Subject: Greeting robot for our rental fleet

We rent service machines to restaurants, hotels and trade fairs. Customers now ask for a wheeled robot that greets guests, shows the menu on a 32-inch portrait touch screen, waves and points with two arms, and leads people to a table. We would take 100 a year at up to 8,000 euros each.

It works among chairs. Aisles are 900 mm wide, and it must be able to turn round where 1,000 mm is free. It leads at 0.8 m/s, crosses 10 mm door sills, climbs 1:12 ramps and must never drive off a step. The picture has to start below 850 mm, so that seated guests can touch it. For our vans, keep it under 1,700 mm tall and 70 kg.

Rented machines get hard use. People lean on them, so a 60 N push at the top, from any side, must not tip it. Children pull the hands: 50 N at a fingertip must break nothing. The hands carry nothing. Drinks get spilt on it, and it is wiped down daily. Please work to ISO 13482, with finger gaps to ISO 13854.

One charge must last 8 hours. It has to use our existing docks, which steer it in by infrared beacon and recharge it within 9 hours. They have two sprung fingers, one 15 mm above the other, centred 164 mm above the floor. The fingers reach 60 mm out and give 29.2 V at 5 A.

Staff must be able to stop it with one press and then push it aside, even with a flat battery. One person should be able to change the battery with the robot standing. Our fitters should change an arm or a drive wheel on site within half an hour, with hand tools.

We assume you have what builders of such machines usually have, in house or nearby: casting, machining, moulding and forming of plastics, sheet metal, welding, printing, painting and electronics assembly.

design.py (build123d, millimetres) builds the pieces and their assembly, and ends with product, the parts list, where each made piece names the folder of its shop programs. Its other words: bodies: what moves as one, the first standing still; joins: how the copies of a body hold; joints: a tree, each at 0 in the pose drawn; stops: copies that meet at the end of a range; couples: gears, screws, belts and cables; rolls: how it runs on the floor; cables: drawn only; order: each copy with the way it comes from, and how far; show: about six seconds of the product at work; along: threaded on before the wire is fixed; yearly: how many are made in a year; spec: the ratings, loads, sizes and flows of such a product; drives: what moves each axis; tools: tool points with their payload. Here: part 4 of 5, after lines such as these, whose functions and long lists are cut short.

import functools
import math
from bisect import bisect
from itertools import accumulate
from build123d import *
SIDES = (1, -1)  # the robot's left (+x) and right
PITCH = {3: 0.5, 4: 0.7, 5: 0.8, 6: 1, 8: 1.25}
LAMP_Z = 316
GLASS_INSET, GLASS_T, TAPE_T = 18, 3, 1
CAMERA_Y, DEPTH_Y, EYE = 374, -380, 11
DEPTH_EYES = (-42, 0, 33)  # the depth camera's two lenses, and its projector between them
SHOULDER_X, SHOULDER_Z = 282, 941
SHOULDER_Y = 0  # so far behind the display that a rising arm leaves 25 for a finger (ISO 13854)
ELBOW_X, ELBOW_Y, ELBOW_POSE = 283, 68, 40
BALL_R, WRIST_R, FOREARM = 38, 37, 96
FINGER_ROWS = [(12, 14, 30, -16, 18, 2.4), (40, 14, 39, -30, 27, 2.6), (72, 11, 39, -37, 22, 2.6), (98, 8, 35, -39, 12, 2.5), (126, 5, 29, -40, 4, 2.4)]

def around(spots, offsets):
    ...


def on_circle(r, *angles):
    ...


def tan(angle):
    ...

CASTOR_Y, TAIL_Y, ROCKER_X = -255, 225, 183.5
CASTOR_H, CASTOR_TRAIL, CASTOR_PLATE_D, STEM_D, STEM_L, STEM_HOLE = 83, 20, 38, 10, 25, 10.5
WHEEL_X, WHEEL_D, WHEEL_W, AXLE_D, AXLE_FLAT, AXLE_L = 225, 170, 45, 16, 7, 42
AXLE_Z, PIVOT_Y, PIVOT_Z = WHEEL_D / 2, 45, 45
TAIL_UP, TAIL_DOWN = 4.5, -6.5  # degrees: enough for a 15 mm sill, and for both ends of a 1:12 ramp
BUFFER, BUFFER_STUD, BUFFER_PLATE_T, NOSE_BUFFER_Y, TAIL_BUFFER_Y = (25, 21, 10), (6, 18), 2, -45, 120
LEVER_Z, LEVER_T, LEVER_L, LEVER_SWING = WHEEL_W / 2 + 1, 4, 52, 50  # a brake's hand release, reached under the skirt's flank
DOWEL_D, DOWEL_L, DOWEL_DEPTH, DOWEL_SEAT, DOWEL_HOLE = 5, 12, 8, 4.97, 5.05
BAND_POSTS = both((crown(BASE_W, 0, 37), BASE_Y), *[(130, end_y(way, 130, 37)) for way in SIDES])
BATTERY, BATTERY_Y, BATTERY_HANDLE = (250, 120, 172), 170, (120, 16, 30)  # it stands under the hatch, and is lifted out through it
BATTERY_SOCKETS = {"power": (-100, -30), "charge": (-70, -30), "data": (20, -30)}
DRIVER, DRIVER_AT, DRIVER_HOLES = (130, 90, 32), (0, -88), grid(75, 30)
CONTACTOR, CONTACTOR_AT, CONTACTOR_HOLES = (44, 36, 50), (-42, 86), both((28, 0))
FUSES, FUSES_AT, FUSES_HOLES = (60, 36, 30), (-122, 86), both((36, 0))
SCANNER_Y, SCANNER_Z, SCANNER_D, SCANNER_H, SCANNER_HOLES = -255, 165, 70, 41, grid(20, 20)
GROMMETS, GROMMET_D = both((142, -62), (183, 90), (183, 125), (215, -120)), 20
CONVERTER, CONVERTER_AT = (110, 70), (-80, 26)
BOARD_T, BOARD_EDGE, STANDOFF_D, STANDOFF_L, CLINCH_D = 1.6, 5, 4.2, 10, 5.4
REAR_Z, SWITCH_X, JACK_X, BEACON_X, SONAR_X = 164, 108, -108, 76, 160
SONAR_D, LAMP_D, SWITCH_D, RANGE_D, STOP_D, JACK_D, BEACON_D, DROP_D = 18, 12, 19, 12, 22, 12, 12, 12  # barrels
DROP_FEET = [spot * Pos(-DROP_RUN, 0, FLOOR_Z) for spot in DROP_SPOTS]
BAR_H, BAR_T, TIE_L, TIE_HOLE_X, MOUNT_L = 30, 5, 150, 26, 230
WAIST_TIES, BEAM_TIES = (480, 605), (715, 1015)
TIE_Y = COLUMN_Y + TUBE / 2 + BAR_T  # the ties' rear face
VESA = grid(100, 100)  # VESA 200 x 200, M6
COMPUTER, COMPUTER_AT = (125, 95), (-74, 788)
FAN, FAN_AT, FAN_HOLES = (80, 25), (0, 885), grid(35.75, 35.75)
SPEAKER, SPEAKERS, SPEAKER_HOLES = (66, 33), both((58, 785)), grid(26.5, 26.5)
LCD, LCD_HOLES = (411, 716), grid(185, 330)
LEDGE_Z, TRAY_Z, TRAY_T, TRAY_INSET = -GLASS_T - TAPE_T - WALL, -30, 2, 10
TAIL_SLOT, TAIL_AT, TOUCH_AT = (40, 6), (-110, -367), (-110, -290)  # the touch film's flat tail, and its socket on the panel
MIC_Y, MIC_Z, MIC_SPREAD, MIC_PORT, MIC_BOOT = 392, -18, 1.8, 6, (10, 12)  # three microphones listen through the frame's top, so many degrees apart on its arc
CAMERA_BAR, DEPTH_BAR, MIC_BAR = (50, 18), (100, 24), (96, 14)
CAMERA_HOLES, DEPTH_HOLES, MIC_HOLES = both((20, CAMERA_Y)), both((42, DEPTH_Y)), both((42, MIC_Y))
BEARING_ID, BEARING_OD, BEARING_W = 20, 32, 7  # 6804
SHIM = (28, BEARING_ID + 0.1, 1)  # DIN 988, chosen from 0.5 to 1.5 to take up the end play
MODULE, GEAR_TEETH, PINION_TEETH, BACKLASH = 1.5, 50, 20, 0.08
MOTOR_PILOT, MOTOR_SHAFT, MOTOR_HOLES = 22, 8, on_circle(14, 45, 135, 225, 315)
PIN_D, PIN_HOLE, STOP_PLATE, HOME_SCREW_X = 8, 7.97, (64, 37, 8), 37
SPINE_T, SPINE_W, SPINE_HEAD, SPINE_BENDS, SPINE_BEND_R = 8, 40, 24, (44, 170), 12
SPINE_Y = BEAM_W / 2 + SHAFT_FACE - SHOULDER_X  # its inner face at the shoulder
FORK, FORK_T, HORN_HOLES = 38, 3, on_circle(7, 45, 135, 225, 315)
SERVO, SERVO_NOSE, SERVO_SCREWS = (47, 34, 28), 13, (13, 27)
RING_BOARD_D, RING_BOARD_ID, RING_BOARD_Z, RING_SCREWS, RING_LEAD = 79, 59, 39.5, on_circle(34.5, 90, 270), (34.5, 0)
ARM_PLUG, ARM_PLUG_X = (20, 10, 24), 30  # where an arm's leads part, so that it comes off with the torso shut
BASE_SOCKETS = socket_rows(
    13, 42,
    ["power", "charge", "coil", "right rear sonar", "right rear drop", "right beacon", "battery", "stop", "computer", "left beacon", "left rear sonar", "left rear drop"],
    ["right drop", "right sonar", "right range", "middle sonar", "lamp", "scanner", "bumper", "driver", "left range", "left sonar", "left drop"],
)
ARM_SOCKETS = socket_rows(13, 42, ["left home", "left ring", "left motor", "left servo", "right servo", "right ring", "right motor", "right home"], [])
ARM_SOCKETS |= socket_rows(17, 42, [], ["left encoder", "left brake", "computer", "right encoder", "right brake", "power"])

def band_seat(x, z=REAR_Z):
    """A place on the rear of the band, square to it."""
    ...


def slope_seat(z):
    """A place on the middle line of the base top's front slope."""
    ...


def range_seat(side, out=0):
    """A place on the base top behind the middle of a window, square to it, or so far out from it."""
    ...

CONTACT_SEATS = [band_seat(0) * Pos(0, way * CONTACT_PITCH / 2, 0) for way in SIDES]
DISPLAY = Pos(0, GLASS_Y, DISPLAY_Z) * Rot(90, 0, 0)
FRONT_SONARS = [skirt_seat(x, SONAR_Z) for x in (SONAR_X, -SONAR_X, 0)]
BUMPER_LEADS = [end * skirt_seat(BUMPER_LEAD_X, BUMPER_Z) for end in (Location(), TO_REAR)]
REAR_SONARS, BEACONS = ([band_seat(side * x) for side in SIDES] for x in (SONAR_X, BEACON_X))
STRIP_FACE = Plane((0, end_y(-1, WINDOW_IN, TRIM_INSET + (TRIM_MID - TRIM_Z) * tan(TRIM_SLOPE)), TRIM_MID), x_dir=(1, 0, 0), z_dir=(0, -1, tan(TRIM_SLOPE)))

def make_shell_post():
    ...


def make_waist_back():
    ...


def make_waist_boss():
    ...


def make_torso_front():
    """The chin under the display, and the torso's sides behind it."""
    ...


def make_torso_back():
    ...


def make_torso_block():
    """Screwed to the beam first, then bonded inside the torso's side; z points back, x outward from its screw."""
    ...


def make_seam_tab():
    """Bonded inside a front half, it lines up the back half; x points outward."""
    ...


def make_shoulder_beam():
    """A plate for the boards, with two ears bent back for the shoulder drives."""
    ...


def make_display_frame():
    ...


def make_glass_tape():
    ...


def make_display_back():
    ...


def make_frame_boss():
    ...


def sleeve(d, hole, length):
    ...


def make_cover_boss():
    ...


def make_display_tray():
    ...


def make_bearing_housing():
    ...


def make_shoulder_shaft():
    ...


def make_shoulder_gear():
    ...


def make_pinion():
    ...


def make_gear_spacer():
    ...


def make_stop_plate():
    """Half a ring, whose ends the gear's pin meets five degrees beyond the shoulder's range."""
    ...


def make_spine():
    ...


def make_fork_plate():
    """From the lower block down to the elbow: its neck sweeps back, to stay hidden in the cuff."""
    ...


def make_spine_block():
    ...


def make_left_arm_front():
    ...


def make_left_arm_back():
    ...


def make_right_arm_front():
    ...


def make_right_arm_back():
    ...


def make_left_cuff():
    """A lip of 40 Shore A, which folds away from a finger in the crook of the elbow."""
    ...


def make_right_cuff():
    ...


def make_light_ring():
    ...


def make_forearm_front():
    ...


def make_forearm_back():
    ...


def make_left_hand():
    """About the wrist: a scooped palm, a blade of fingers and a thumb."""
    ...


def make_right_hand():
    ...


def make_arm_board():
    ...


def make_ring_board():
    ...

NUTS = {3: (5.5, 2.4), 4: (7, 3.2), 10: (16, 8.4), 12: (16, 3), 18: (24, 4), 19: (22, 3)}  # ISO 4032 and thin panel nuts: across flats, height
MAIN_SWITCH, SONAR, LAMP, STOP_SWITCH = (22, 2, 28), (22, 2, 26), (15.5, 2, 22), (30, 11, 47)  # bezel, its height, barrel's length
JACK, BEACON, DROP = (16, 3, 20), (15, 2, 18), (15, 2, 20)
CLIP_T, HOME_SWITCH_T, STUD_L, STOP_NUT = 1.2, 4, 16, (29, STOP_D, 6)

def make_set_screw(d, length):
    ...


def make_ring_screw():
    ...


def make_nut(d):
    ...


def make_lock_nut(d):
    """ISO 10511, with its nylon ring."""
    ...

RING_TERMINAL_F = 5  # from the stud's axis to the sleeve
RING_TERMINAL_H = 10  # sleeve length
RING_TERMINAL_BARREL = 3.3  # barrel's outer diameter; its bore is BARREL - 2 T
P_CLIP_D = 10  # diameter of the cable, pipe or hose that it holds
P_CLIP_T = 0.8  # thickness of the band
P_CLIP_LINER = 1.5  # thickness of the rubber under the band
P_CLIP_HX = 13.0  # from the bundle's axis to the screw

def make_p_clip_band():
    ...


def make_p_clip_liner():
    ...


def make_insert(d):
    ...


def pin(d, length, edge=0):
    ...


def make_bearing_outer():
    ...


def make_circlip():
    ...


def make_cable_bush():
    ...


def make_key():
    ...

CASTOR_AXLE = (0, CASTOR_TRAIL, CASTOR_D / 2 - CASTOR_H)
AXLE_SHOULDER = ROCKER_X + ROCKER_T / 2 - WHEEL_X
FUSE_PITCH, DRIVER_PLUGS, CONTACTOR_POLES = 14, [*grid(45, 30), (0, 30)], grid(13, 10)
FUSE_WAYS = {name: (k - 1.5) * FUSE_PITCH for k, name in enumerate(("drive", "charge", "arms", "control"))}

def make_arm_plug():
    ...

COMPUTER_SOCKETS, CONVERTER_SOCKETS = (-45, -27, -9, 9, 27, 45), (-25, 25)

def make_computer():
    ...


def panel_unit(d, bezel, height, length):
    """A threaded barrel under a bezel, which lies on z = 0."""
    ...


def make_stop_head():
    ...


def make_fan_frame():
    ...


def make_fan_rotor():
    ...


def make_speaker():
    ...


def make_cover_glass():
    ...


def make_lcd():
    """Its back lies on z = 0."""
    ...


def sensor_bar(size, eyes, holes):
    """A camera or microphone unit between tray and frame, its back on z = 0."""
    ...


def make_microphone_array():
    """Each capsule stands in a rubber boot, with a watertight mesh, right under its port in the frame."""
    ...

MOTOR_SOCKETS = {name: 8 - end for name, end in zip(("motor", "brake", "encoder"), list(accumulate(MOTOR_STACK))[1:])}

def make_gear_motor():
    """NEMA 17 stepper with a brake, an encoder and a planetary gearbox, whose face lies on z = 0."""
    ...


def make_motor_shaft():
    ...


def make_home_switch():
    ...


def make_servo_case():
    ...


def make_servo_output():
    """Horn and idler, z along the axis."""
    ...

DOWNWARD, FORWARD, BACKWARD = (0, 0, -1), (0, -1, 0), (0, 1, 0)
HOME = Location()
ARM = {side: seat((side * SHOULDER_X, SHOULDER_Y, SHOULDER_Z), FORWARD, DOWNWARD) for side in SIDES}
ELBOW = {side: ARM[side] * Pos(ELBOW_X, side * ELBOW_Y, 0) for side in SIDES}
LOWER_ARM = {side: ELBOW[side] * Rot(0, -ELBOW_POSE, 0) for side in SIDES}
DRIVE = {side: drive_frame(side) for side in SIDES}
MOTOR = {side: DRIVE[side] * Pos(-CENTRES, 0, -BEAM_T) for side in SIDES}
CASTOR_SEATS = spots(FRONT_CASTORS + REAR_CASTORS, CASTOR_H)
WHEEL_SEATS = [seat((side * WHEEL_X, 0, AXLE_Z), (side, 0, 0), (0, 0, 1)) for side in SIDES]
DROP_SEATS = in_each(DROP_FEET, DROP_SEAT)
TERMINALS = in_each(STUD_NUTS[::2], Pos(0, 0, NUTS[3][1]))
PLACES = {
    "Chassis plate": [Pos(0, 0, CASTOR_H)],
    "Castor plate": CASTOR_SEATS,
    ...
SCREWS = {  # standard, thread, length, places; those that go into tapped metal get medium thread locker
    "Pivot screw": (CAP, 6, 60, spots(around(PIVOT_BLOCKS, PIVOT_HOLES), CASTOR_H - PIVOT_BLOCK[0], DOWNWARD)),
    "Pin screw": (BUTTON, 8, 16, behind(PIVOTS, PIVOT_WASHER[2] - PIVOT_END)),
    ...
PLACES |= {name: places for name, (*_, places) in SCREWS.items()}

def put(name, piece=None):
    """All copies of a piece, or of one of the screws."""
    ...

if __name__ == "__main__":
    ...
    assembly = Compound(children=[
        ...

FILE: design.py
        HOME * make_waist_back(),  # Waist back-1
        *put("Waist boss", make_waist_boss()),  # Waist boss
        *put("Waist insert", make_insert(5)),  # Waist insert
        *put("P-clip band", make_p_clip_band()),  # P-clip band
        *put("P-clip liner", make_p_clip_liner()),  # P-clip liner
        *put("Shell post", make_shell_post()),  # Shell post
        *put("Seam tab", make_seam_tab()),  # Seam tab
        HOME * make_shoulder_beam(),  # Shoulder beam-1
        *put("Beam standoff", sleeve(STANDOFF_D, 3, STANDOFF_L)),  # Beam standoff
        *put("Arm board", make_arm_board()),  # Arm board
        *put("Computer", make_computer()),  # Computer
        HOME * make_torso_front(),  # Torso front-1
        HOME * make_torso_back(),  # Torso back-1
        *put("Torso block", make_torso_block()),  # Torso block
        *put("Torso insert", make_insert(5)),  # Torso insert
        *put("Fan frame", make_fan_frame()),  # Fan frame
        *put("Fan rotor", make_fan_rotor()),  # Fan rotor
        *put("Fan nut", make_lock_nut(4)),  # Fan nut
        *put("Speaker", make_speaker()),  # Speaker
        *put("Speaker nut", make_lock_nut(3)),  # Speaker nut
        *put("Stop switch", panel_unit(STOP_D, *STOP_SWITCH)),  # Stop switch
        *put("Stop head", make_stop_head()),  # Stop head
        *put("Stop nut", sleeve(*STOP_NUT)),  # Stop nut
        *put("Release button", panel_unit(SWITCH_D, *MAIN_SWITCH)),  # Release button
        *put("Release nut", make_nut(SWITCH_D)),  # Release nut
        *put("Display frame", make_display_frame()),  # Display frame
        *put("Glass tape", make_glass_tape()),  # Glass tape
        *put("Cover glass", make_cover_glass()),  # Cover glass
        *put("Frame boss", make_frame_boss()),  # Frame boss
        *put("Frame insert", make_insert(4)),  # Frame insert
        *put("LCD", make_lcd()),  # LCD
        *put("Camera", sensor_bar(CAMERA_BAR, [0], CAMERA_HOLES)),  # Camera
        *put("Depth camera", sensor_bar(DEPTH_BAR, DEPTH_EYES, DEPTH_HOLES)),  # Depth camera
        *put("Microphone array", make_microphone_array()),  # Microphone array
        *put("Display tray", make_display_tray()),  # Display tray
        *put("Cover boss", make_cover_boss()),  # Cover boss
        *put("Display back", make_display_back()),  # Display back
        *put("Bearing housing", make_bearing_housing()),  # Bearing housing
        *put("Bearing outer ring", make_bearing_outer()),  # Bearing outer ring
        *put("Bearing inner ring", sleeve(23.8, BEARING_ID, BEARING_W)),  # Bearing inner ring
        *put("Stop plate", make_stop_plate()),  # Stop plate
        *put("Home switch", make_home_switch()),  # Home switch
        *put("Home nut", make_lock_nut(3)),  # Home nut
        *put("Shoulder motor", make_gear_motor()),  # Shoulder motor
        *put("Motor shaft", make_motor_shaft()),  # Motor shaft
        *put("Pinion", make_pinion()),  # Pinion
        *put("Pinion set screw", make_set_screw(5, 6)),  # Pinion set screw
        *put("Shoulder shaft", make_shoulder_shaft()),  # Shoulder shaft
        *put("Key", make_key()),  # Key
        *put("Shoulder gear", make_shoulder_gear()),  # Shoulder gear
        *put("Stop pin", pin(PIN_D, 16, 0.8)),  # Stop pin
        *put("Gear spacer", make_gear_spacer()),  # Gear spacer
        *put("Shim", sleeve(*SHIM)),  # Shim
        *put("Circlip", make_circlip()),  # Circlip
        *put("Cable bush", make_cable_bush()),  # Cable bush
        *put("Spine", make_spine()),  # Spine
        *put("Arm plug", make_arm_plug()),  # Arm plug
        *put("Spine block", make_spine_block()),  # Spine block
        *put("Fork plate", make_fork_plate()),  # Fork plate
        *put("Servo output", make_servo_output()),  # Servo output
        *put("Servo case", make_servo_case()),  # Servo case
        *put("Forearm front", make_forearm_front()),  # Forearm front
        *put("Forearm back", make_forearm_back()),  # Forearm back
        *put("Forearm insert", make_insert(4)),  # Forearm insert
        LOWER_ARM[1] * Pos(FOREARM, 0, 0) * make_left_hand(),  # Left hand-1
        LOWER_ARM[-1] * Pos(FOREARM, 0, 0) * make_right_hand(),  # Right hand-1
        ARM[1] * make_left_arm_front(),  # Left arm front-1
        ARM[1] * make_left_arm_back(),  # Left arm back-1
        ARM[-1] * make_right_arm_front(),  # Right arm front-1
        ARM[-1] * make_right_arm_back(),  # Right arm back-1
        ARM[1] * make_left_cuff(),  # Left cuff-1
        ARM[-1] * make_right_cuff(),  # Right cuff-1
        *put("Arm insert", make_insert(4)),  # Arm insert
        *put("Ring board", make_ring_board()),  # Ring board
        *put("Ring screw", make_ring_screw()),  # Ring screw
        *put("Light ring", make_light_ring()),  # Light ring
        *put("Pivot screw"),  # Pivot screw
        *put("Pin screw"),  # Pin screw
        *put("Clamp screw"),  # Clamp screw
        *put("Tray screw"),  # Tray screw
        *put("Strap screw"),  # Strap screw
        *put("Unit screw"),  # Unit screw
        *put("Deck unit screw"),  # Deck unit screw
        *put("Sensor screw"),  # Sensor screw
        *put("Scanner screw"),  # Scanner screw
        *put("Post screw"),  # Post screw
        *put("Skirt screw"),  # Skirt screw
        *put("Band screw"),  # Band screw
        *put("Deck screw"),  # Deck screw
        *put("Column screw"),  # Column screw
        *put("Deck board screw"),  # Deck board screw
        *put("Top screw"),  # Top screw
        *put("Hatch post screw"),  # Hatch post screw
        *put("Hatch screw"),  # Hatch screw
        *put("Waist screw"),  # Waist screw
        *put("Shell post screw"),  # Shell post screw
        *put("Back screw"),  # Back screw
        *put("Beam screw"),  # Beam screw
        *put("Beam board screw"),  # Beam board screw
        *put("Torso screw"),  # Torso screw
        *put("Fan screw"),  # Fan screw
        *put("Speaker screw"),  # Speaker screw
        *put("LCD screw"),  # LCD screw
        *put("Camera screw"),  # Camera screw
        *put("Cover screw"),  # Cover screw
        *put("Display screw"),  # Display screw
        *put("Housing screw"),  # Housing screw
        *put("Stop screw"),  # Stop screw
        *put("Motor screw"),  # Motor screw
        *put("Home screw"),  # Home screw
        *put("Flange screw"),  # Flange screw
        *put("Block screw"),  # Block screw
        *put("Spine screw"),  # Spine screw
        *put("Fork screw"),  # Fork screw
        *put("Horn screw"),  # Horn screw
        *put("Servo screw"),  # Servo screw
        *put("Forearm screw"),  # Forearm screw
        *put("Arm screw"),  # Arm screw
    ])


# ---- The product


def all_of(*names):
    return [f"{name}-{k + 1}" for name in names for k in range(len(PLACES.get(name, [HOME])))]


def of_side(side, *names):
    """The copies that belong to the left (1) or the right limb."""
    return [copy for name in names for k, copy in enumerate(all_of(name)) if (k < len(PLACES[name]) / 2) == (side > 0)]


def point(place, *local):
    return [round(v, 2) for v in (place * Pos(*local)).position]


def made(name, material, finish):
    return {name: {"folder": name.lower().replace(" ", "_"), "material": material, "finish": finish}}


def unit(what, finish, material, grams, *threads):
    return {"bought": what, "finish": finish, "material": material, "grams": grams} | ({"threads": list(threads)} if threads else {})


def holes(d, points, z0, z1, pitch=None, male=False):
    return [{"male": male, "d": d, "pitch": pitch or PITCH[d], "from": [x, y, z0], "to": [x, y, z1]} for x, y in points]


def barrel(d, sizes, pitch=1):
    return holes(d, [(0, 0)], 0, -sizes[2], pitch, True)[0]


def panel_nut(d):
    flats, height = NUTS[d]
    return unit(f"thin panel nut M{d}x1, hexagon {flats}, {height} thick, brass", "brass", "brass", round(0.0085 * height * (0.87 * flats**2 - 0.79 * d**2), 1), *holes(d, [(0, 0)], height, 0, 1))


WHITE, BLACK, SILVER, ALU, COATED, ZINC = "white paint", "black paint", "#c6c8cb paint", "aluminium", "black paint", "zinc steel"
STEEL, BAR, SHEET = "mild steel S235", "aluminium 6061-T6", "aluminium 5052-H32"
MADE = [
    ("ABS", WHITE, ["Band", "Base top", "Hatch", "Torso front", "Torso back", "Display frame", "Display back"]),
    ("ABS", BLACK, ["Skirt", "Slot liner", "Waist front", "Waist back"]),
    ("ABS", "#2e2e30 paint", ["Waist panel"]),
    ("ABS", SILVER, ["Trim band"]),
    ("ABS", "white plastic", ["Waist boss", "Frame boss", "Cover boss", "Top block", "Torso block", "Seam tab"]),
    ("PA12", WHITE, ["Left arm front", "Left arm back", "Right arm front", "Right arm back", "Forearm front", "Forearm back", "Left hand", "Right hand"]),
    ("PA12", SILVER, ["Trim strip"]),
    ("PA12", "black plastic", ["Dock pad"]),
    ("resin", "#55575b plastic", ["Left window", "Right window"]),
    ("acrylic", "#19c8cd plastic", ["Light ring"]),
    ("acrylic", "#55575b plastic", ["Range pane"]),
    ("rubber EPDM", "white plastic", ["Left cuff", "Right cuff"]),
    ("foam", "black rubber", ["Glass tape"]),
    (STEEL, COATED, ["Chassis plate", "Column foot", "Column tube", "Waist tie", "Beam tie", "Display mount"]),
    ("steel DC01", ZINC, ["Battery strap", "Drop bracket", "Scanner stand"]),
    (STEEL, ZINC, ["Stop plate"]),
    ("steel C45", "blackened steel", ["Shoulder shaft", "Shoulder gear", "Pinion", "Pivot pin"]),
    ("brass C260", "nickel", ["Charging contact"]),
    (SHEET, ALU, ["Deck", "Battery tray", "Shoulder beam", "Display tray", "Spine", "Fork plate"]),
    (BAR, ALU, ["Deck post", "Band post", "Shell post", "Rocker", "Axle clamp", "Pivot block", "Bearing housing", "Gear spacer", "Spine block"]),
    ("FR4", "green plastic", ["Base board", "Arm board", "Ring board"]),
]
CASTOR = "swivel castor 65 x 35, stem M10 x 25, polyurethane tread, 60 kg"
HUB_MOTOR = "brushless hub motor 170 mm with soft grooved rubber tyre, 60 Shore A, 24 V 150 W, Hall sensors and encoder, 4 N m rated, 12 peak, with spring-applied brake 3.5 N m, 24 V 0.4 A, and its latching hand release lever with contact"
RUBBER_BUFFER = "rubber foot with stud 25 x 10, M6 x 18, 28 kg"
GEAR_MOTOR = "NEMA 17 stepper motor 24 V 1.7 A with 1000-line encoder, spring-applied brake 0.25 N m 24 V 0.15 A, and 10:1 planetary gearbox, 8 mm shaft with flat"
BUS_SERVO = "bus servo 12 V 2.3 A with steel gearbox, magnetic encoder, horn and idler, 1.5 N m rated, 4 peak"
STOP_BUTTON = "emergency stop button 22 mm, latching, 1 NC contact 24 V 3 A"
RING_TERMINAL, P_CLIP = "crimp ring terminal M3, red, 0.5-1.5 mm2", "P-clip 10 mm, band 12 wide, rubber-lined steel, M5"
COOLING_FAN, ULTRASONIC = "fan 80 x 25, 12 V 2.2 W, closed corners", "ultrasonic sensor M18, 1.5 m, 5 V 15 mA"
BOUGHT = {
    "Castor plate": unit(CASTOR, "blackened steel", "steel", 65, *holes(STEM_D, [(0, 0)], 0, STEM_L, 1.5, True)),
    "Castor fork": unit(CASTOR, "blackened steel", "steel", 130),
    "Castor wheel": unit(CASTOR, "black rubber", "polyurethane", 110),
    "Hub stator": unit(HUB_MOTOR, "steel", "steel", 1600),
    "Hub rotor": unit(HUB_MOTOR, "black rubber", "aluminium", 1400),
    "Brake lever": unit(HUB_MOTOR, "#c0281e paint", "steel", 45),
    "Bush": unit("flanged sintered bush 16 x 22 x 16, flange 28 x 3", "bronze", "sintered bronze", 23.6),
    "Pin washer": unit("large or penny washer ISO7093 M8, 24 x 2, zinc steel", ZINC, "steel", 6.2),
    "Pivot dowel": {"bought": f"ISO2338 {DOWEL_D}x{DOWEL_L}"},
    "Castor nut": {"bought": f"ISO10511 M{STEM_D}"},
    "Buffer": unit(RUBBER_BUFFER, "black rubber", "rubber", 4),
    "Buffer stud": unit(RUBBER_BUFFER, ZINC, "steel", 9.9, *holes(BUFFER_STUD[0], [(0, 0)], 0, BUFFER_STUD[1], male=True)),
    "Battery": unit("lithium iron phosphate battery pack 25.6 V 36 Ah with handle, 50 A plug, protection board (BMS), thermistor, charge gauge on RS-485, and a charge port behind a blocking diode", "#2b4f8f plastic", "ABS", 7800),
    "Battery pad": unit("self-adhesive foam pad 40 x 28 x 4", "black rubber", "foam", 0.6),
    "Wheel driver": unit("two-channel brushless motor driver 24 V, 15 A a channel, RS-485, with two brake outputs 24 V 1 A and a release input that feeds them through diodes", "black paint", "aluminium", 430),
    "Contactor": unit("DC contactor 24 V 50 A, coil 24 V 3 W", "black plastic", "PA6", 160),
    "Fuse block": unit("blade fuse block 32 V with four separate ways and a return bar, fuses 25 A, 10 A, 7.5 A and 7.5 A", "black plastic", "PA6", 90),
    "Drop sensor": unit("infrared time-of-flight switch M12, 1 m, with a taught window, 5 V 30 mA", "black plastic", "PBT", 8, barrel(DROP_D, DROP)),
    "Bumper": unit("self-adhesive hollow safety edge 25 x 45 with 30 of travel, 975 long between its end caps, four-wire switching strip", "black rubber", "rubber EPDM", 470),
    "Hatch gasket": unit("self-adhesive closed-cell EPDM foam strip 8 x 5", "black rubber", "foam", 6),
    "Waist seal": unit("self-adhesive closed-cell EPDM foam strip 6 x 3", "black rubber", "foam", 3),
    "Charge socket": unit("keyed two-pole charging socket M12 with break contact and cap, 30 V 7 A", "black plastic", "PA6", 9, barrel(JACK_D, JACK)),
    "Dock receiver": unit("infrared receiver M12 for the dock's beacon, 38 kHz, 5 V 5 mA", "black plastic", "PC", 5, barrel(BEACON_D, BEACON)),
    "Arm plug": unit("keyed in-line plug and socket, 3-way and 2-way, 3 A, on a self-adhesive base", "white plastic", "PA6", 4),
    "Scanner": unit("laser scanner (lidar) 25 m, 5 V 2 W, serial", "black plastic", "PC", 190, *holes(3, SCANNER_HOLES, 0, 8)),
    "Contact stud": {"bought": f"STUD M3x{STUD_L}"},
    "Ring terminal": unit(RING_TERMINAL, "tin", "copper, tinned", 0.42),
    "Terminal sleeve": unit(RING_TERMINAL, "red plastic", "PVC", 0.08),
    "Main switch": unit("latching main switch 19 mm, 24 V 10 A", "stainless steel", "stainless steel", 22, barrel(SWITCH_D, MAIN_SWITCH)),
    "Rear sonar": unit(ULTRASONIC, "white plastic", "PBT", 18, barrel(SONAR_D, SONAR)),
    "Front sonar": unit(ULTRASONIC, "black plastic", "PBT", 18, barrel(SONAR_D, SONAR)),
    "Status lamp": unit("LED signal lamp 12 mm, 5 V 20 mA", "#9db4b6 plastic", "PC", 6, barrel(LAMP_D, LAMP)),
    "Range sensor": unit("infrared time-of-flight range sensor 2 m, 45 degree field, with light barrier for a cover pane, 5 V 20 mA, output 0 to 3 V", "black plastic", "ABS", 5),
    "Switch nut": panel_nut(SWITCH_D),
    "Release button": unit("momentary push button 19 mm, 1 NO contact 24 V 5 A", "stainless steel", "stainless steel", 22, barrel(SWITCH_D, MAIN_SWITCH)),
    "Release nut": panel_nut(SWITCH_D),
    "Sonar nut": panel_nut(SONAR_D),
    "Lamp nut": panel_nut(LAMP_D),
    "Drop nut": panel_nut(DROP_D),
    "Socket nut": panel_nut(JACK_D),
    "Receiver nut": panel_nut(BEACON_D),
    "Stop nut": unit("ring nut M22x1.5, 29 across, 6 thick", "black plastic", "PA6", 2, *holes(STOP_D, [(0, 0)], STOP_NUT[2], 0, 1.5)),
    "Grommet": unit("nylon snap grommet for a 20 mm hole, 3 mm panel", "black plastic", "PA6", 0.9) | {"flexible": True},
    "Tube plug": unit("ribbed plug for square tube 40 x 40 x 2, polyethylene", "black plastic", "LDPE", 9),
    "P-clip band": unit(P_CLIP, ZINC, "steel", 5.4),
    "P-clip liner": unit(P_CLIP, "black rubber", "rubber", 1.1) | {"flexible": True},
    "Deck nut": {"bought": "CLINCH M4"},
    "Converter": unit("DC converter 24 V to 12 V, 10 A, with heat sink", ALU, "aluminium", 260),
    "Computer": unit("Android computer board 12 V 15 W with Wi-Fi, video output and audio amplifier", "green plastic", "FR4", 210),
    "Fan frame": unit(COOLING_FAN, "black plastic", "PBT", 50),
    "Fan rotor": unit(COOLING_FAN, "black plastic", "PBT", 25),
    "Speaker": unit("loudspeaker 66 mm, 4 ohm 5 W", "blackened steel", "steel", 135),
    "Stop switch": unit(STOP_BUTTON, "#e8c020 plastic", "PA6", 35, barrel(STOP_D, STOP_SWITCH, 1.5)),
    "Stop head": unit(STOP_BUTTON, "#c0281e plastic", "PA6", 15),
    "Cover glass": unit("tempered cover glass 3 mm with ground edges, black border and capacitive touch film with flat tail", "black glass", "glass", 2620),
    "LCD": unit("32-inch LCD module 1080 x 1920, 350 cd/m2, 12 V 45 W, with USB touch controller, VESA 200", "black plastic", "steel", 4300, *holes(6, VESA, 0, 12), *holes(4, LCD_HOLES, 0, 8)),
    "Camera": unit("USB camera 2 megapixels, 5 V 1 W", "#3a3f48 plastic", "ABS", 20, *holes(3, [(x, 0) for x, _ in CAMERA_HOLES], 0, 8)),
    "Depth camera": unit("USB stereo depth camera with infrared projector and inertial sensor, 90 x 65 degrees, 0.2 to 5 m, 5 V 2.5 W", "#55585c plastic", "aluminium", 90, *holes(3, [(x, 0) for x, _ in DEPTH_HOLES], 0, 8)),
    "Microphone array": unit("USB array of three microphones, 5 V 0.5 W", "#55585c plastic", "ABS", 30, *holes(3, [(x, 0) for x, _ in MIC_HOLES], 0, 8)),
    "Bearing outer ring": {"bought": "BEARING 6804"},
    "Bearing inner ring": {"bought": "BEARING 6804"},
    "Home switch": unit("flat inductive home switch 5 V 10 mA", "#e07020 plastic", "PBT", 3),
    "Shoulder motor": unit(GEAR_MOTOR, "blackened steel", "steel", 760, *holes(3, MOTOR_HOLES, 0, -8)),
    "Motor shaft": unit(GEAR_MOTOR, "steel", "steel", 14),
    "Pinion set screw": {"bought": "ISO4026 M5x6"},
    "Key": unit("parallel key DIN6885-3 A 6 x 4 x 18, steel C45", "steel", "steel C45", 3.1),
    "Stop pin": {"bought": "ISO2338 8x16"},
    "Shim": unit("shim ring DIN 988 20 x 28 x 1", "steel", "steel", 2.4),
    "Circlip": unit("shaft circlip DIN 471 20 x 1.2, groove 19 x 1.3", "blackened steel", "spring steel", 1.3) | {"flexible": True},
    "Cable bush": unit("slit, ribbed rubber cable bush with flange, 10 x 12 x 8", "black rubber", "rubber EPDM", 0.5),
    "Servo case": unit(BUS_SERVO, "black plastic", "aluminium", 70, *holes(3, [(x, 0) for x in SERVO_SCREWS], -SERVO[2] / 2, 6 - SERVO[2] / 2)),
    "Servo output": unit(BUS_SERVO, ALU, "aluminium", 12, *[hole for way in SIDES for hole in holes(3, HORN_HOLES, way * FORK / 2, way * (FORK / 2 - 7))]),
    "Ring screw": {"bought": "TAPPING 2.2x6.5"},
    "Contact nut": {"bought": "ISO4032 M3"},
    "Fan nut": {"bought": "ISO10511 M4"},
    **{name: {"bought": "ISO10511 M3"} for name in ("Terminal nut", "Speaker nut", "Home nut")},
    **{name: {"bought": "STANDOFF M3x10"} for name in ("Deck standoff", "Beam standoff")},
    **{name: {"bought": "INSERT M5x8"} for name in ("Top insert", "Waist insert", "Torso insert")},
    **{name: {"bought": "INSERT M4x6"} for name in ("Frame insert", "Forearm insert", "Arm insert")},
    **{name: {"bought": f"{standard} M{d}x{length}", "finish": "blackened steel"} for name, (standard, d, length, _) in SCREWS.items()},
}

SIDE = {1: "left", -1: "right"}
SHOULDER_RANGE, ELBOW_RANGE = (-30, 120), (0, 90)  # the controller's, forward from hanging straight; a shoulder's stops lie beyond it and aren't listed
WHEEL_SPEED = 800  # mm a second with a clear way; 400 on slopes, and 150 in reverse or near anything. A turn on the spot is held to 20 degrees a second, which keeps the corners to 150 too. The driver speeds up at 0.5 m/s2 and slows down at 1.3
BODIES, JOINTS, DRIVES, COUPLES, STOPS = {"frame": all_of("Chassis plate")}, [], [], [], []


def joint(name, kind, on, at, axis, copies, **more):
    BODIES[name] = copies
    JOINTS.append({"name": name, "type": kind, "on": on, "moves": name, "at": at, "axis": axis} | more)


def castor(k, on):
    place = CASTOR_SEATS[k - 1]
    joint(f"castor swivel {k}", "hinge", on, point(place, 0, 0, 0), [0, 0, 1], [f"Castor fork-{k}"])
    joint(f"castor wheel {k}", "hinge", f"castor swivel {k}", point(place, *CASTOR_AXLE), [1, 0, 0], [f"Castor wheel-{k}"])


CASTOR_NUMBERS = {1: (1, 3), -1: (2, 4)}  # front and rear
for side, word in SIDE.items():
    front, rear = CASTOR_NUMBERS[side]
    own, axle = functools.partial(of_side, side), [side * WHEEL_X, 0, AXLE_Z]
    shells = all_of(f"{word.title()} arm front", f"{word.title()} arm back", f"{word.title()} cuff")
    joint(f"{word} rocker", "hinge", "frame", [side * ROCKER_X, PIVOT_Y, PIVOT_Z], [1, 0, 0], [f"Castor plate-{rear}", f"Castor nut-{rear}"] + own(
        "Rocker", "Pivot pin", "Pin washer", "Pin screw", "Hub stator", "Axle clamp", "Clamp screw"), range=[TAIL_DOWN, TAIL_UP])
    castor(front, "frame")
    castor(rear, f"{word} rocker")
    joint(f"{word} wheel", "hinge", f"{word} rocker", axle, [1, 0, 0], own("Hub rotor"))
    joint(f"{word} brake lever", "hinge", f"{word} rocker", axle, [1, 0, 0], own("Brake lever"), range=[0, LEVER_SWING], holds_by=own("Brake lever", "Hub stator"))
    joint(f"{word} shoulder", "hinge", "frame", point(ARM[side], 0, 0, 0), [-1, 0, 0], shells + own(
        "Shoulder shaft", "Key", "Shoulder gear", "Stop pin", "Gear spacer", "Shim", "Circlip", "Cable bush", "Bearing inner ring", "Flange screw", "Spine", "Arm plug", "Spine block", "Block screw", "Spine screw", "Fork plate", "Fork screw",
        "Servo output", "Horn screw", "Arm insert", "Arm screw", "Ring board", "Ring screw", "Light ring"), range=list(SHOULDER_RANGE))
    joint(f"{word} pinion", "hinge", "frame", point(MOTOR[side], 0, 0, 0), [-1, 0, 0], own("Motor shaft", "Pinion", "Pinion set screw"))
    joint(f"{word} elbow", "hinge", f"{word} shoulder", point(ELBOW[side], 0, 0, 0), [-1, 0, 0], all_of(f"{word.title()} hand") + own(
        "Servo case", "Servo screw", "Forearm front", "Forearm back", "Forearm insert", "Forearm screw"), range=[angle - ELBOW_POSE for angle in ELBOW_RANGE])
    COUPLES.append({"follows": f"{word} pinion", "drive": f"{word} shoulder", "ratio": -GEAR_TEETH / PINION_TEETH, "between": own("Pinion", "Shoulder gear")})
    DRIVES += [
        {"joint": f"{word} wheel", "by": own("Hub stator", "Hub rotor"), "rated": 4, "peak": 12, "speed": round(math.degrees(WHEEL_SPEED / AXLE_Z)), "brake": True},
        {"joint": f"{word} shoulder", "by": own("Shoulder motor", "Motor shaft"), "rated": 5, "peak": 8, "speed": 45, "brake": True},  # it stops when the encoder shows a blocked arm
        {"joint": f"{word} elbow", "by": own("Servo case", "Servo output"), "rated": 1.5, "peak": 4, "speed": 60},  # set to give way at 0.6 N m
    ]
    STOPS += [{"joint": f"{word} rocker", "at": at, "between": [*own("Rocker"), buffer]} for at, buffer in zip((TAIL_DOWN, TAIL_UP), own("Buffer"))]


def joined(how, copies, hosts):
    """Each copy to its host, in even shares."""
    return [[copy, hosts[k * len(hosts) // len(copies)], how] for k, copy in enumerate(copies)]


ARM_FRONTS = all_of("Left arm front", "Right arm front")
TORSO_TABS, WAIST_TABS, OUTBOARD, INBOARD = slice(-2), slice(-2, None), slice(0, None, 2), slice(1, None, 2)
JOINS = [
    *[[tube, bar, "weld"] for tube in all_of("Column tube") for bar in all_of("Column foot", "Waist tie", "Beam tie", "Display mount")],
    *joined("glue", all_of("Top block", "Trim band", "Trim strip", "Left window", "Right window"), all_of("Base top")),
    *joined("glue", all_of("Range sensor"), all_of("Left window", "Right window")),
    *joined("glue", all_of("Range pane"), all_of("Left window", "Right window")),
    *joined("glue", all_of("Waist front", "Waist boss"), all_of("Waist panel")),
    *joined("glue", all_of("Seam tab")[WAIST_TABS], all_of("Waist front")),
    *joined("glue", all_of("Torso block") + all_of("Seam tab")[TORSO_TABS], all_of("Torso front")),
    *joined("glue", all_of("Frame boss"), all_of("Display frame")),
    *joined("glue", all_of("Cover boss"), all_of("Display back")),
    *joined("glue", all_of("Light ring"), ARM_FRONTS),
    *joined("glue", all_of("Left cuff", "Right cuff"), ARM_FRONTS),
    *joined("glue", all_of("Display frame", "Cover glass"), all_of("Glass tape")),
    *joined("glue", all_of("Battery pad"), all_of("Battery strap")),
    *joined("glue", all_of("Bumper"), all_of("Skirt")),
    *joined("glue", all_of("Hatch gasket", "Waist seal"), all_of("Hatch", "Base top")),
    *joined("glue", all_of("Arm plug"), all_of("Spine")),
    # the bearings' sliding rings get a demountable retaining compound against creep
    *joined("glue", all_of("Bearing outer ring")[OUTBOARD], all_of("Bearing housing")),
    *joined("glue", all_of("Bearing inner ring")[INBOARD], all_of("Shoulder shaft")),
    # press fits
    *joined("press", all_of("Bush"), all_of("Pivot block")),
    *joined("press", all_of("Pivot dowel"), all_of("Pivot block")),
    *joined("press", all_of("Pivot pin"), all_of("Rocker")),
    *joined("press", all_of("Bearing outer ring")[INBOARD], all_of("Bearing housing")),
    *joined("press", all_of("Bearing inner ring")[OUTBOARD], all_of("Shoulder shaft")),
    *joined("press", all_of("Stop pin"), all_of("Shoulder gear")),
    # pushed in by hand and held by their ribs, which aren't drawn
    *joined("press", all_of("Tube plug"), all_of("Column tube")),
    *joined("press", all_of("Cable bush"), all_of("Shoulder shaft")),
    # self-clinching: the sheet flows into their undercuts, which aren't drawn
    *joined("press", all_of("Contact stud"), all_of("Charging contact")),
    *joined("press", all_of("Deck standoff", "Deck nut"), all_of("Deck")),
    *joined("press", all_of("Beam standoff"), all_of("Shoulder beam")),
    *joined("press", all_of("Top insert"), all_of("Top block")),
    *joined("press", all_of("Waist insert"), all_of("Waist boss")),
    *joined("press", all_of("Torso insert"), all_of("Torso block")),
    *joined("press", all_of("Frame insert"), all_of("Frame boss")),
    *joined("press", all_of("Forearm insert"), all_of("Forearm front")),
    *joined("press", all_of("Arm insert"), ARM_FRONTS),
    # sprung into place
    *joined("snap", all_of("Grommet"), all_of("Deck")),
    *joined("snap", all_of("Circlip"), all_of("Shoulder shaft")),
]

# ---- Order of assembly

ABOVE, BELOW, FRONT, BACK = (0, 0, 1), DOWNWARD, FORWARD, BACKWARD


def normal(place, way=1):
    return [round(way * v, 5) for v in Plane(place).z_dir]


def step(copies, way=None, travel=40):
    copies = all_of(copies) if isinstance(copies, str) else copies
    return {"put": copies} | ({"from": list(way), "travel": travel} if way else {})


def fit(name, pick=slice(None), travel=None, way=1):
    """Steps for copies that come along their own axes; those that come the same way share one."""
    ways = {}
    for copy, place in list(zip(all_of(name), PLACES[name]))[pick]:
        ways.setdefault(tuple(normal(place, way)), []).append(copy)
    return [step(copies, way, travel or SCREWS[name][2] + 2) for way, copies in ways.items()]


def group(name, steps, way=None, travel=0, path=None):
    return [{"group": name, "steps": steps}, {"put": ["@" + name]} | ({"path": path} if path else {"from": list(way), "travel": travel})]


def half(side, name):
    count = len(PLACES[name]) // 2
    return slice(count) if side > 0 else slice(count, None)


def fit_side(side, name, travel=None, way=1):
    return fit(name, half(side, name), travel, way)


def castor_steps(k):
    return [step([f"Castor {part}-{k}" for part in ("plate", "fork", "wheel")], BELOW), step([f"Castor nut-{k}"], ABOVE, 25)]


def rocker_steps(side):
    """A rocker is built on the bench with its pivot, wheel and castor, and goes in from below with four screws."""
    own, out, inward, word = functools.partial(of_side, side), (side, 0, 0), (-side, 0, 0), SIDE[side]
    return [
        *group(f"{word} bogie", [
            step(own("Rocker")), step(own("Pivot pin"), out, 70),
            *group(f"{word} pivot block", [step(own("Pivot block")), *fit_side(side, "Bush", 20), *fit_side(side, "Pivot dowel", 12)], inward, 50),
            *fit_side(side, "Pin washer", 10), *fit_side(side, "Pin screw"),
            step(own("Hub stator", "Hub rotor", "Brake lever"), ABOVE, 180), step(own("Axle clamp"), ABOVE, 20), *fit_side(side, "Clamp screw"), *castor_steps(CASTOR_NUMBERS[side][1]),
        ], BELOW, 110),
        *fit_side(side, "Pivot screw"),
    ]


def drive_steps(side):
    own, out, inward, word = functools.partial(of_side, side), (side, 0, 0), (-side, 0, 0), SIDE[side]
    bearings = list(zip(own("Bearing outer ring"), own("Bearing inner ring")))
    return [
        *group(f"{word} housing", [step(own("Bearing housing")), step(list(bearings[1]), inward, 12)], inward, 20),
        *fit_side(side, "Housing screw"), step(own("Stop plate"), out, 10), *fit_side(side, "Stop screw"),
        step(own("Home switch"), out, 10), *fit_side(side, "Home screw"), step(own("Home nut"), inward, 8),
        step(own("Shoulder motor", "Motor shaft"), inward, 35), *fit_side(side, "Motor screw"), step(own("Pinion"), out, 25), *fit_side(side, "Pinion set screw", 10),
        *group(f"{word} shaft", [
            step(own("Shoulder shaft")), step(own("Key"), ABOVE, 10),
            *group(f"{word} gear", [step(own("Shoulder gear")), step(own("Stop pin"), inward, 20)], inward, 90), step(own("Gear spacer"), inward, 70), step(list(bearings[0]), inward, 65),
        ], out, 100),
        step(own("Shim"), inward, 12), step(own("Circlip"), inward, 12), *fit_side(side, "Cable bush", 12),  # the bushes go round the leads, once these are through
    ]


def arm_steps(side):
    own, out, word = functools.partial(of_side, side), (side, 0, 0), SIDE[side]
    up, along, (outer, inner) = Plane(LOWER_ARM[side]).z_dir, Plane(LOWER_ARM[side]).x_dir, own("Fork plate")
    return [
        *group(f"{word} arm", [
            step(own("Spine")), step(own("Arm plug"), out), step([inner], out), step(own("Spine block"), out), *fit_side(side, "Block screw"), *fit_side(side, "Spine screw"), step(own("Servo case", "Servo output"), out),
            step([outer], out), *fit_side(side, "Fork screw"), *fit_side(side, "Horn screw"),
            {"put": own("Forearm back"), "path": [list(-up * 25), [0, 0, -80]]}, *fit_side(side, "Servo screw", 30), step(f"{word.title()} hand", tuple(along), 40),
            *group(f"{word} forearm front", [step(own("Forearm front")), *fit_side(side, "Forearm insert", 10)], path=[list(up * 36), [0, -80, 0]]), *fit_side(side, "Forearm screw", 45),
        ], out, 30),
        *fit_side(side, "Flange screw"),
        *group(f"{word} arm front", [
            step(f"{word.title()} arm front"), *fit_side(side, "Arm insert", 10), step(own("Ring board"), FRONT, 20), *fit_side(side, "Ring screw", 15), step(own("Light ring"), FRONT, 15), step(f"{word.title()} cuff", FRONT, 50),
        ], FRONT, 70),
        step(f"{word.title()} arm back", BACK, 70), *fit_side(side, "Arm screw", 60),
    ]


FIRST, LAST, ON_BEAM, ON_DECK = slice(2), slice(2, None), slice(2, -2), slice(-2, None)
ORDER = [
    step("Chassis plate"), step("Skirt", BELOW, 70), step(all_of("Band post")[:len(BAND_POSTS)], ABOVE), *fit("Skirt screw"),
    *castor_steps(1), *castor_steps(2), *[step(list(buffer), BELOW, 20) for buffer in zip(all_of("Buffer stud"), all_of("Buffer"))],
    *fit("Front sonar", travel=35), *fit("Sonar nut", LAST, 30), *[step([edge], way, 120) for edge, way in zip(all_of("Bumper"), (FRONT, BACK))],
    *[s for k, foot in enumerate(DROP_FEET) for s in group(f"drop sensor {k + 1}", [
        step([f"Drop bracket-{k + 1}"]), *fit("Drop sensor", slice(k, k + 1), 25), *fit("Drop nut", slice(k, k + 1), 22),
    ], path=[list(Plane(foot).x_dir * -5), [0, 0, 70]])], *fit("Sensor screw"),
    step("Battery tray", BELOW, 20), *fit("Tray screw"), step("Wheel driver", BELOW, 50),
    *group("scanner", [step("Scanner stand"), step("Scanner", ABOVE), *fit("Scanner screw")], BELOW, 140), *fit("Unit screw"),
    step("Deck post", ABOVE), *fit("Post screw"), *rocker_steps(1), *rocker_steps(-1),
    *group("band", [
        step("Band"), step("Dock pad", BACK),
        *[s for k, contact in enumerate(all_of("Charging contact")) for s in group(f"contact {k + 1}", [step([contact]), *fit("Contact stud", slice(2 * k, 2 * k + 2), 20, -1)], normal(CONTACT_SEATS[k]), 20)],
        *fit("Contact nut", travel=10), *[step([f"Ring terminal-{k}", f"Terminal sleeve-{k}"], normal(place), 8) for k, place in enumerate(TERMINALS, 1)], *fit("Terminal nut", travel=8), *fit("Main switch", travel=35), *fit("Switch nut", travel=30), *fit("Rear sonar", travel=35), *fit("Sonar nut", FIRST, 30),
        *fit("Charge socket", travel=25), *fit("Socket nut", travel=22), *fit("Dock receiver", travel=25), *fit("Receiver nut", travel=20),
    ], ABOVE, 80),
    step("Slot liner", ABOVE), *fit("Band screw"),
    *group("deck", [
        step("Deck"), step(all_of("Deck standoff", "Deck nut"), BELOW, 15), step("Grommet", ABOVE, 15), step(all_of("Band post")[len(BAND_POSTS):] + all_of("Shell post")[ON_DECK], ABOVE), *fit("Hatch post screw"),
        *[s for k, block in enumerate(all_of("Top block")) for s in group(f"top block {k + 1}", [step([block]), step([f"Top insert-{k + 1}"], BELOW, 12)], ABOVE, 10)], *fit("Top screw"),
        step(all_of("Base board", "Converter", "Contactor", "Fuse block"), ABOVE), *fit("Deck board screw"), *fit("Deck unit screw"),
    ], ABOVE, 30), *fit("Deck screw"),
    *group("column", [step("Column foot"), step("Column tube", ABOVE), step(all_of("Waist tie", "Beam tie"), BACK), step("Display mount", FRONT)], ABOVE, 30), *fit("Column screw"), step("Tube plug", ABOVE, 15),

    *group("base top", [
        step("Base top"), *[step(f"{word.title()} window", normal(range_seat(side)), 20) for side, word in SIDE.items()], step("Trim band", ABOVE, 300), step("Trim strip", normal(STRIP_FACE.location), 20),
        *fit("Range pane", travel=10), *fit("Range sensor", travel=10, way=-1), *fit("Status lamp", travel=30), *fit("Lamp nut", travel=25), step("Waist seal", ABOVE, 130),
    ], ABOVE, 1020),  # it is lowered on to its glued blocks, for which the deck is the jig
    step(all_of("Shell post")[FIRST], BACK), *fit("Shell post screw", FIRST),
    *group("waist front", [step("Waist front"), step("Waist panel", BACK), step("Waist boss", BACK), *fit("Waist insert", travel=12), step(all_of("Seam tab")[WAIST_TABS], BACK)], path=[[0, 0, 140], [0, -150, 0]]), *[step(list(clip), BACK, 20) for clip in zip(all_of("P-clip band"), all_of("P-clip liner"))], *fit("Waist screw"),
    {"put": all_of("Waist back"), "path": [[0, 0, 140], [0, 150, 0]]}, *fit("Back screw", FIRST),
    *group("beam", [
        step("Shoulder beam"), step("Beam standoff", FRONT, 15), *drive_steps(1), *drive_steps(-1),
        step(all_of("Arm board", "Computer"), BACK), *fit("Beam board screw"), step(all_of("Shell post")[ON_BEAM], BACK), *fit("Shell post screw", LAST),
        *[s for k, block in enumerate(all_of("Torso block")) for s in group(f"torso block {k + 1}", [step([block]), step([f"Torso insert-{k + 1}"], BACK, 12)], FRONT, 10)], *fit("Torso screw"),
    ], BACK, 100), *fit("Beam screw"),
    *group("torso front", [step("Torso front"), step(all_of("Seam tab")[TORSO_TABS], BACK)], FRONT, 150),  # on to its glued blocks, for which the beam is the jig
    *arm_steps(1), *arm_steps(-1),
    *group("display", [
        step("Display frame"), step("Glass tape", FRONT), step("Cover glass", FRONT), step("Frame boss", BACK), *fit("Frame insert", travel=10),
        *group("tray", [step("Display tray"), step(all_of("LCD", "Camera", "Depth camera", "Microphone array"), FRONT), *fit("LCD screw"), *fit("Camera screw")], BACK, 50),
        *group("display back", [step("Display back"), step("Cover boss", FRONT)], BACK, 50), *fit("Cover screw"),
    ], FRONT, 100), *fit("Display screw"),
    *group("torso back", [
        step("Torso back"), step(all_of("Fan frame", "Fan rotor"), FRONT), *fit("Fan screw"), *fit("Fan nut", travel=10), step("Speaker", FRONT), *fit("Speaker screw"), *fit("Speaker nut", travel=8),
        step(all_of("Stop switch", "Stop head"), BACK, 55), *fit("Stop nut", travel=50), *fit("Release button", travel=35), *fit("Release nut", travel=30),
    ], BACK, 150), *fit("Back screw", LAST),
    step("Battery", ABOVE, 340), *group("battery strap", [step("Battery strap"), step("Battery pad", BELOW, 10)], ABOVE, 220), *fit("Strap screw"),
    *group("hatch", [step("Hatch"), step("Hatch gasket", BELOW, 160)], ABOVE, 60), *fit("Hatch screw", travel=45),
]

# ---- Cables


def lead(d, *way):
    """A cable along straight runs with round bends; a point that isn't on the frame comes as (body, point)."""
    bodies, corners = zip(*[(p[0], Vector(p[1])) if isinstance(p[0], str) else ("frame", Vector(p)) for p in way])
    runs = [(b - a).normalized() for a, b in zip(corners, corners[1:])]
    points = [(bodies[0], corners[0], runs[0])]
    for body_name, corner, before, after in zip(bodies[1:], corners[1:], runs, runs[1:]):
        reach = BEND * d * tan(before.get_angle(after) / 2) + 0.5
        points += [(body_name, corner - before * reach, before), (body_name, corner + after * reach, after)]
    points.append((bodies[-1], corners[-1], runs[-1]))
    return {"d": d, "finish": "black rubber", "through": [[name, [round(v, 2) for v in p], [round(v, 3) for v in way]] for name, p, way in points]}


def rise(p, z):
    """From a socket that faces up, to the level of its run."""
    return [p, (*p[:2], z)]


def fall(z, p):
    return rise(p, z)[::-1]


def leave(p, y):
    """From a socket that faces back or forward, to the plane of its run."""
    return [p, (p[0], y, p[2])]


def reach(y, p):
    return leave(p, y)[::-1]


def tail(place, length, free):
    """From the inner end of a barrel, along its axis."""
    return [point(place, 0, 0, -length), point(place, 0, 0, -length - free)]


def grommet(k, lane, z0, z1):
    (x, y), = around([GROMMETS[k]], on_circle(5, 90 + 72 * lane))
    return [(x, y, z0), (x, y, z1)]


def base_socket(name):
    return point(PLACES["Base board"][0], *BASE_SOCKETS[name], BOARD_T)


def arm_socket(name):
    return point(PLACES["Arm board"][0], *ARM_SOCKETS[name], BOARD_T)


def unit_socket(name, size, sockets, k, edge):
    return point(PLACES[name][0], sockets[k], edge * (size[1] / 2 - 6), BOARD_T + 9)


def fuse_pole(name, edge):
    """The way of that name, or the return bar."""
    return point(PLACES["Fuse block"][0], FUSE_WAYS.get(name, -FUSE_PITCH), edge * 13, FUSES[2])


def clipped(side, u, v):
    """Up the column, through both clips of a side, off their middle by u and v."""
    return [(side * (TIE_HOLE_X + P_CLIP_HX + u), TIE_Y + P_CLIP_D / 2 + P_CLIP_LINER + P_CLIP_T + v, z) for z in (WAIST_TIES[0] - 110, WAIST_TIES[1] + 40)]


def behind_battery(side, x, z):
    """Along the back of the battery, and forward between it and a corner post."""
    return [(side * x, REAR_LANE_Y, z), (side * x, 178, z)]


BEND, HARNESS_Y, REAR_LANE_Y = 3.6, -55, 236  # bend radius in diameters; where the harness runs behind the column, and behind the battery
converter = functools.partial(unit_socket, "Converter", CONVERTER, CONVERTER_SOCKETS)
computer = functools.partial(unit_socket, "Computer", COMPUTER, COMPUTER_SOCKETS)
POLES = [point(PLACES["Contactor"][0], x, y, CONTACTOR[2] + 5) for x, y in CONTACTOR_POLES]
PLUGS = [point(PLACES["Wheel driver"][0], x, y, DRIVER[2] + 7) for x, y in DRIVER_PLUGS]
PACK = {name: point(PLACES["Battery"][0], x, y, BATTERY[2] + 6) for name, (x, y) in BATTERY_SOCKETS.items()}
SWITCH_POLES = [tail(band_seat(SWITCH_X) * Pos(0, way * 4, 0), MAIN_SWITCH[2], 18) for way in SIDES]
JACK_POLES = [tail(band_seat(JACK_X) * Pos(0, way * 3, 0), JACK[2], free) for way, free in zip(SIDES, (14, 26))]
RELEASE_POLES = [tail(PLACES["Release button"][0] * Pos(way * 4, 0, 0), MAIN_SWITCH[2], 18) for way in SIDES]
STUDS = [[point(place, RING_TERMINAL_F + RING_TERMINAL_H + free, 0, RING_TERMINAL_BARREL / 2) for free in (0, 16)] for place in TERMINALS]
LCD_SOCKETS = {name: point(DISPLAY, x, -40, TRAY_Z - 7) for name, x in (("video", 15), ("power", 0), ("touch", -15))}

CABLES = [
    # supply; a fuse is fed at its rear pole (1), and the charge fuse feeds the battery there
    lead(6, *rise(PACK["power"], 300), *fall(300, fuse_pole("drive", 1))),
    lead(4, *rise(PACK["charge"], 280), (-112, 128, 280), *fall(280, fuse_pole("charge", 1))),
    lead(3, *rise(fuse_pole("drive", 1.3), 256), *fall(256, fuse_pole("control", 1.3))),  # the link that feeds the control fuse
    lead(6, *rise(fuse_pole("drive", -1), 302), *fall(302, POLES[2])),
    lead(6, *rise(POLES[3], 292), *grommet(1, 0, 292, 148), *fall(148, PLUGS[2])),
    lead(4, *rise(POLES[1], 284), (-85, 86, 284), *fall(276, fuse_pole("arms", 1))),
    lead(5, *rise(fuse_pole("arms", -1), 316), (39, HARNESS_Y, 326), *clipped(1, 1.5, 0), (30, HARNESS_Y, 700), *reach(-45, arm_socket("power"))),
    lead(4, *SWITCH_POLES[0], *behind_battery(1, 148, 168), *grommet(2, 1, 168, 330), *fall(330, fuse_pole("control", -1))),
    lead(4, *SWITCH_POLES[1], *behind_battery(1, 148, 158), *grommet(2, 3.5, 158, 308), *fall(308, converter(1, 1))),
    lead(4, *rise(converter(0, 1), 256), (-50, 42, 256), (0, 56, 256), *fall(256, base_socket("power"))),
    lead(2.5, *rise(fuse_pole("return", 0), 266), *fall(266, point(PLACES["Deck screw"][3], 0, 0, 4.4))),  # ties the frame to the return bar
    # charging
    lead(3, *STUDS[0], (-55, 252, 170), *JACK_POLES[0][::-1]),
    lead(3, *JACK_POLES[1], *behind_battery(-1, 148, 160), *grommet(5, 3, 160, 256), (-160, 60, 256), *fall(256, fuse_pole("charge", -1))),
    lead(3, *STUDS[1], (-55, 240, 140), *behind_battery(-1, 140, 140), *grommet(5, 0, 140, 262), (-150, 122, 262), *fall(262, fuse_pole("return", 1))),
    lead(2.5, *rise(fuse_pole("charge", -1.3), 272), (-20, 56, 272), *fall(266, base_socket("charge"))),
    lead(3, *rise(PACK["data"], 278), *fall(278, base_socket("battery"))),
    # stop circuit
    lead(3, *rise(POLES[0], 280), *fall(280, base_socket("coil"))),
    lead(3, *tail(PLACES["Stop switch"][0], STOP_SWITCH[2], 25), (8, 10, 900), (20, HARNESS_Y, 700), *clipped(1, -2.8, 0)[::-1], (34, HARNESS_Y, 300), *fall(290, base_socket("stop"))),
    # brake release
    lead(2.5, *RELEASE_POLES[0], (28, 10, 900), (25, HARNESS_Y, 700), *clipped(1, -1.2, 3.3)[::-1], (28, -48, 336), *fall(336, fuse_pole("control", -1.3))),
    lead(2.5, *RELEASE_POLES[1], (34, 10, 900), (36, -62, 700), *clipped(1, -1.2, -3.3)[::-1], (30, -64, 286), *grommet(1, 1, 286, 158), *fall(158, PLUGS[4])),
    # up the column
    lead(4, *rise(converter(1, -1), 306), (-36, HARNESS_Y, 320), *clipped(-1, -2.6, -0.8), (-32, -50, 690), *reach(-38, computer(0, -1))),
    lead(5, *rise(converter(0, -1), 276), (-50, HARNESS_Y, 300), *clipped(-1, 2.1, -0.6), (-40, -68, 690), (-4, -64, 730), (-4, -64, 980), *reach(-64, LCD_SOCKETS["power"])),
    # buses
    lead(3, *rise(PLUGS[0], 146), *grommet(0, 1, 146, 250), *fall(250, base_socket("driver"))),
    lead(3, *rise(base_socket("computer"), 298), (-44, -44, 298), *clipped(-1, -0.4, 3.2), (-44, -46, 690), *reach(-46, computer(1, -1))),
    lead(3, *leave(computer(2, -1), -24), *reach(-24, arm_socket("computer"))),
    # sensors in the base
    lead(3, *leave(point(PLACES["Scanner"][0], 0, SCANNER_D / 2 + 4, 7), -158), (125, -158, 172), *grommet(0, 2, 172, 258), *fall(258, base_socket("scanner"))),
    lead(3, *tail(FRONT_SONARS[2], SONAR[2], 140), (-124, -156, 166), (-128, -90, 166), *grommet(1, 2, 166, 272), *fall(272, base_socket("middle sonar"))),
    lead(3, *tail(BUMPER_LEADS[0], 0, 100), (134, -150, 156), *grommet(0, 3, 156, 266), *fall(266, base_socket("bumper"))),
    lead(3, *tail(BUMPER_LEADS[1], 0, 44), *behind_battery(-1, 146, 110), *grommet(5, 1.5, 130, 290), (-150, 60, 290), *fall(290, base_socket("bumper"))),
    lead(3, *tail(slope_seat(LAMP_Z), LAMP[2], 28), (0, -70, 278), *fall(280, base_socket("lamp"))),
    # display and back
    lead(5, *leave(computer(1, 1), -40), (15, -42, 900), (15, -42, 980), *reach(-45, LCD_SOCKETS["video"])),
    lead(0.3, point(DISPLAY, *TAIL_AT, -GLASS_T), point(DISPLAY, *TAIL_AT, TRAY_Z - 5), point(DISPLAY, TOUCH_AT[0], TOUCH_AT[1] - 4, TRAY_Z - 5)),  # the touch film's flat tail
    lead(3, *leave(computer(4, 1), -44), (-80, -60, 960), (-15, -60, 1000), *reach(-60, LCD_SOCKETS["touch"])),
    lead(3, *leave(point(DISPLAY, 0, CAMERA_Y, TRAY_Z - 6), -114), (-32, -114, 1240), (-32, -114, 960), (-32, -48, 940), *reach(-46, computer(3, 1))),
    lead(3, *leave(point(DISPLAY, 0, MIC_Y, TRAY_Z - 6), -114), (-26, -114, 1460), (-26, -118, 1240), (-26, -118, 960), (-26, -48, 940), *reach(-46, computer(5, 1))),
    lead(3, *leave(point(DISPLAY, 0, DEPTH_Y, TRAY_Z - 6), -114), (-24, -114, 895), (-35, -50, 895), *reach(-48, computer(2, 1))),
    lead(2.5, *leave(computer(0, 1), -50), (-24, 0, 812), (-20, 70, 820), point(PLACES["Fan frame"][0], 20, -FAN[0] / 2, -13)),
]
for k, (side, word) in enumerate(SIDE.items()):
    hub, arm, forearm = f"{word} rocker", f"{word} shoulder", f"{word} elbow"
    axle_end, switch_top = point(WHEEL_SEATS[k], 0, 0, AXLE_SHOULDER - AXLE_L), point(DRIVE[side], HOME_SCREW_X + 4.5, 0, HOME_SWITCH_T / 2)
    plug_y, rear = SPINE_Y + SPINE_T + 7, 4 - k  # in the arm's plug; the rear sensors' grommet

    def in_arm(x, y, z):
        return arm, point(ARM[side], x, side * y, z)

    def to_shaft(socket, lane):
        y = SHOULDER_Y - 31 - lane
        return [*leave(arm_socket(f"{word} {socket}"), y), (side * 62, y, 900), (side * 62, SHOULDER_Y - lane, SHOULDER_Z), in_arm(0, plug_y, lane), in_arm(ARM_PLUG_X - ARM_PLUG[0] / 2, plug_y, lane)]

    def to_motor(socket, y, z):
        return [*leave(arm_socket(f"{word} {socket}"), y), *fall(z, point(MOTOR[side], -26, 0, MOTOR_SOCKETS[socket]))]

    def to_board(name, hole, lane, z0, z1):
        return [*grommet(hole, lane, z0, z1), *fall(z1, base_socket(f"{word} {name}"))]

    CABLES += [
        lead(4.5, (hub, axle_end), (hub, (side * 134, 0, AXLE_Z)), (side * 134, 0, 138), (side * 134, -80, 138), *fall(140, PLUGS[1 + 2 * k])),
        lead(3, *tail(DROP_SEATS[k], DROP[2], 14), (side * 150, -140, 160), *to_board("drop", k, 4 - k, 176, 238)),
        lead(3, *tail(FRONT_SONARS[k], SONAR[2], 20), (side * 142, -140, 152), *to_board("sonar", k, 4 * k, 152, 244 + 20 * k)),
        lead(3, *tail(PLACES["Range sensor"][k], 9, 16), (side * 100, -160, 245), (side * 100, -60, 278), *fall(278, base_socket(f"{word} range"))),
        lead(3, *tail(DROP_SEATS[2 + k], DROP[2], 18), *behind_battery(side, 136, 132), *to_board("rear drop", rear, 2 - 2 * k, 150, 244 + 72 * k)),
        lead(3, *tail(DROP_SEATS[4 + k], DROP[2], 18), *to_board("drop", 6 + k, 0, 156, 250)),  # the flank's, in one plug with the front one
        lead(3, *tail(REAR_SONARS[k], SONAR[2], 14), (side * 154, 200, 178), *to_board("rear sonar", rear, 4 * k, 178, 252 + 58 * k)),
        lead(3, *tail(BEACONS[k], BEACON[2], 24), *behind_battery(side, 140, 148), *to_board("beacon", rear, 3, 142, 260 + 62 * k)),
        lead(2.5, *leave(computer(3 + k, -1), -10 + 8 * k), *reach(25, point(PLACES["Speaker"][k], 0, -12, -SPEAKER[1]))),
        lead(4, *to_motor("motor", -44 + 12 * k, 840)),
        lead(2.5, *to_motor("brake", -40, 822)),
        lead(3, *to_motor("encoder", -32, 805)),
        lead(2.5, *leave(arm_socket(f"{word} home"), -54), (side * 90, -54, 900), (side * 75, -40, 1005), *fall(1005, switch_top)),
        # through the shaft to the arm's plug, and on from it
        lead(3, *to_shaft("servo", -2)),
        lead(2.5, *to_shaft("ring", 2)),
        lead(3, in_arm(ARM_PLUG_X, plug_y, -ARM_PLUG[2] / 2), in_arm(ARM_PLUG_X, plug_y, -25), in_arm(108, 19, -23), in_arm(205, 55, -23), in_arm(228, ELBOW_Y, -28),
             *[(forearm, point(LOWER_ARM[side], x, 0, z)) for x, z in ((-40, 7), (-18, 17), (8, 17))]),
        lead(2.5, in_arm(ARM_PLUG_X, plug_y, ARM_PLUG[2] / 2), in_arm(ARM_PLUG_X, plug_y, 18), in_arm(*RING_LEAD, 30), in_arm(*RING_LEAD, RING_BOARD_Z)),
    ]

product = {
    "name": "Restaurant greeting robot with a 32-inch display",
    "yearly": 100,
    "pieces": {name: piece for material, finish, names in MADE for each in names for name, piece in made(each, material, finish).items()} | BOUGHT,
    "bodies": BODIES,
    "joins": JOINS,
    "joints": JOINTS,
    "stops": STOPS,
    "couples": COUPLES,
    "drives": DRIVES,
    "tools": [{"on": f"{word.title()} hand-1", "at": point(LOWER_ARM[side], FOREARM + FINGER_ROWS[-1][0], side * 17, -18), "payload_kg": 0} for side, word in SIDE.items()],
    "rolls": {"along": [0, -1, 0], "wheels": [[f"{word} wheel", *of_side(side, "Hub rotor")] for side, word in SIDE.items()] + [[f"castor wheel {k + 1}", copy] for k, copy in enumerate(all_of("Castor wheel"))]},
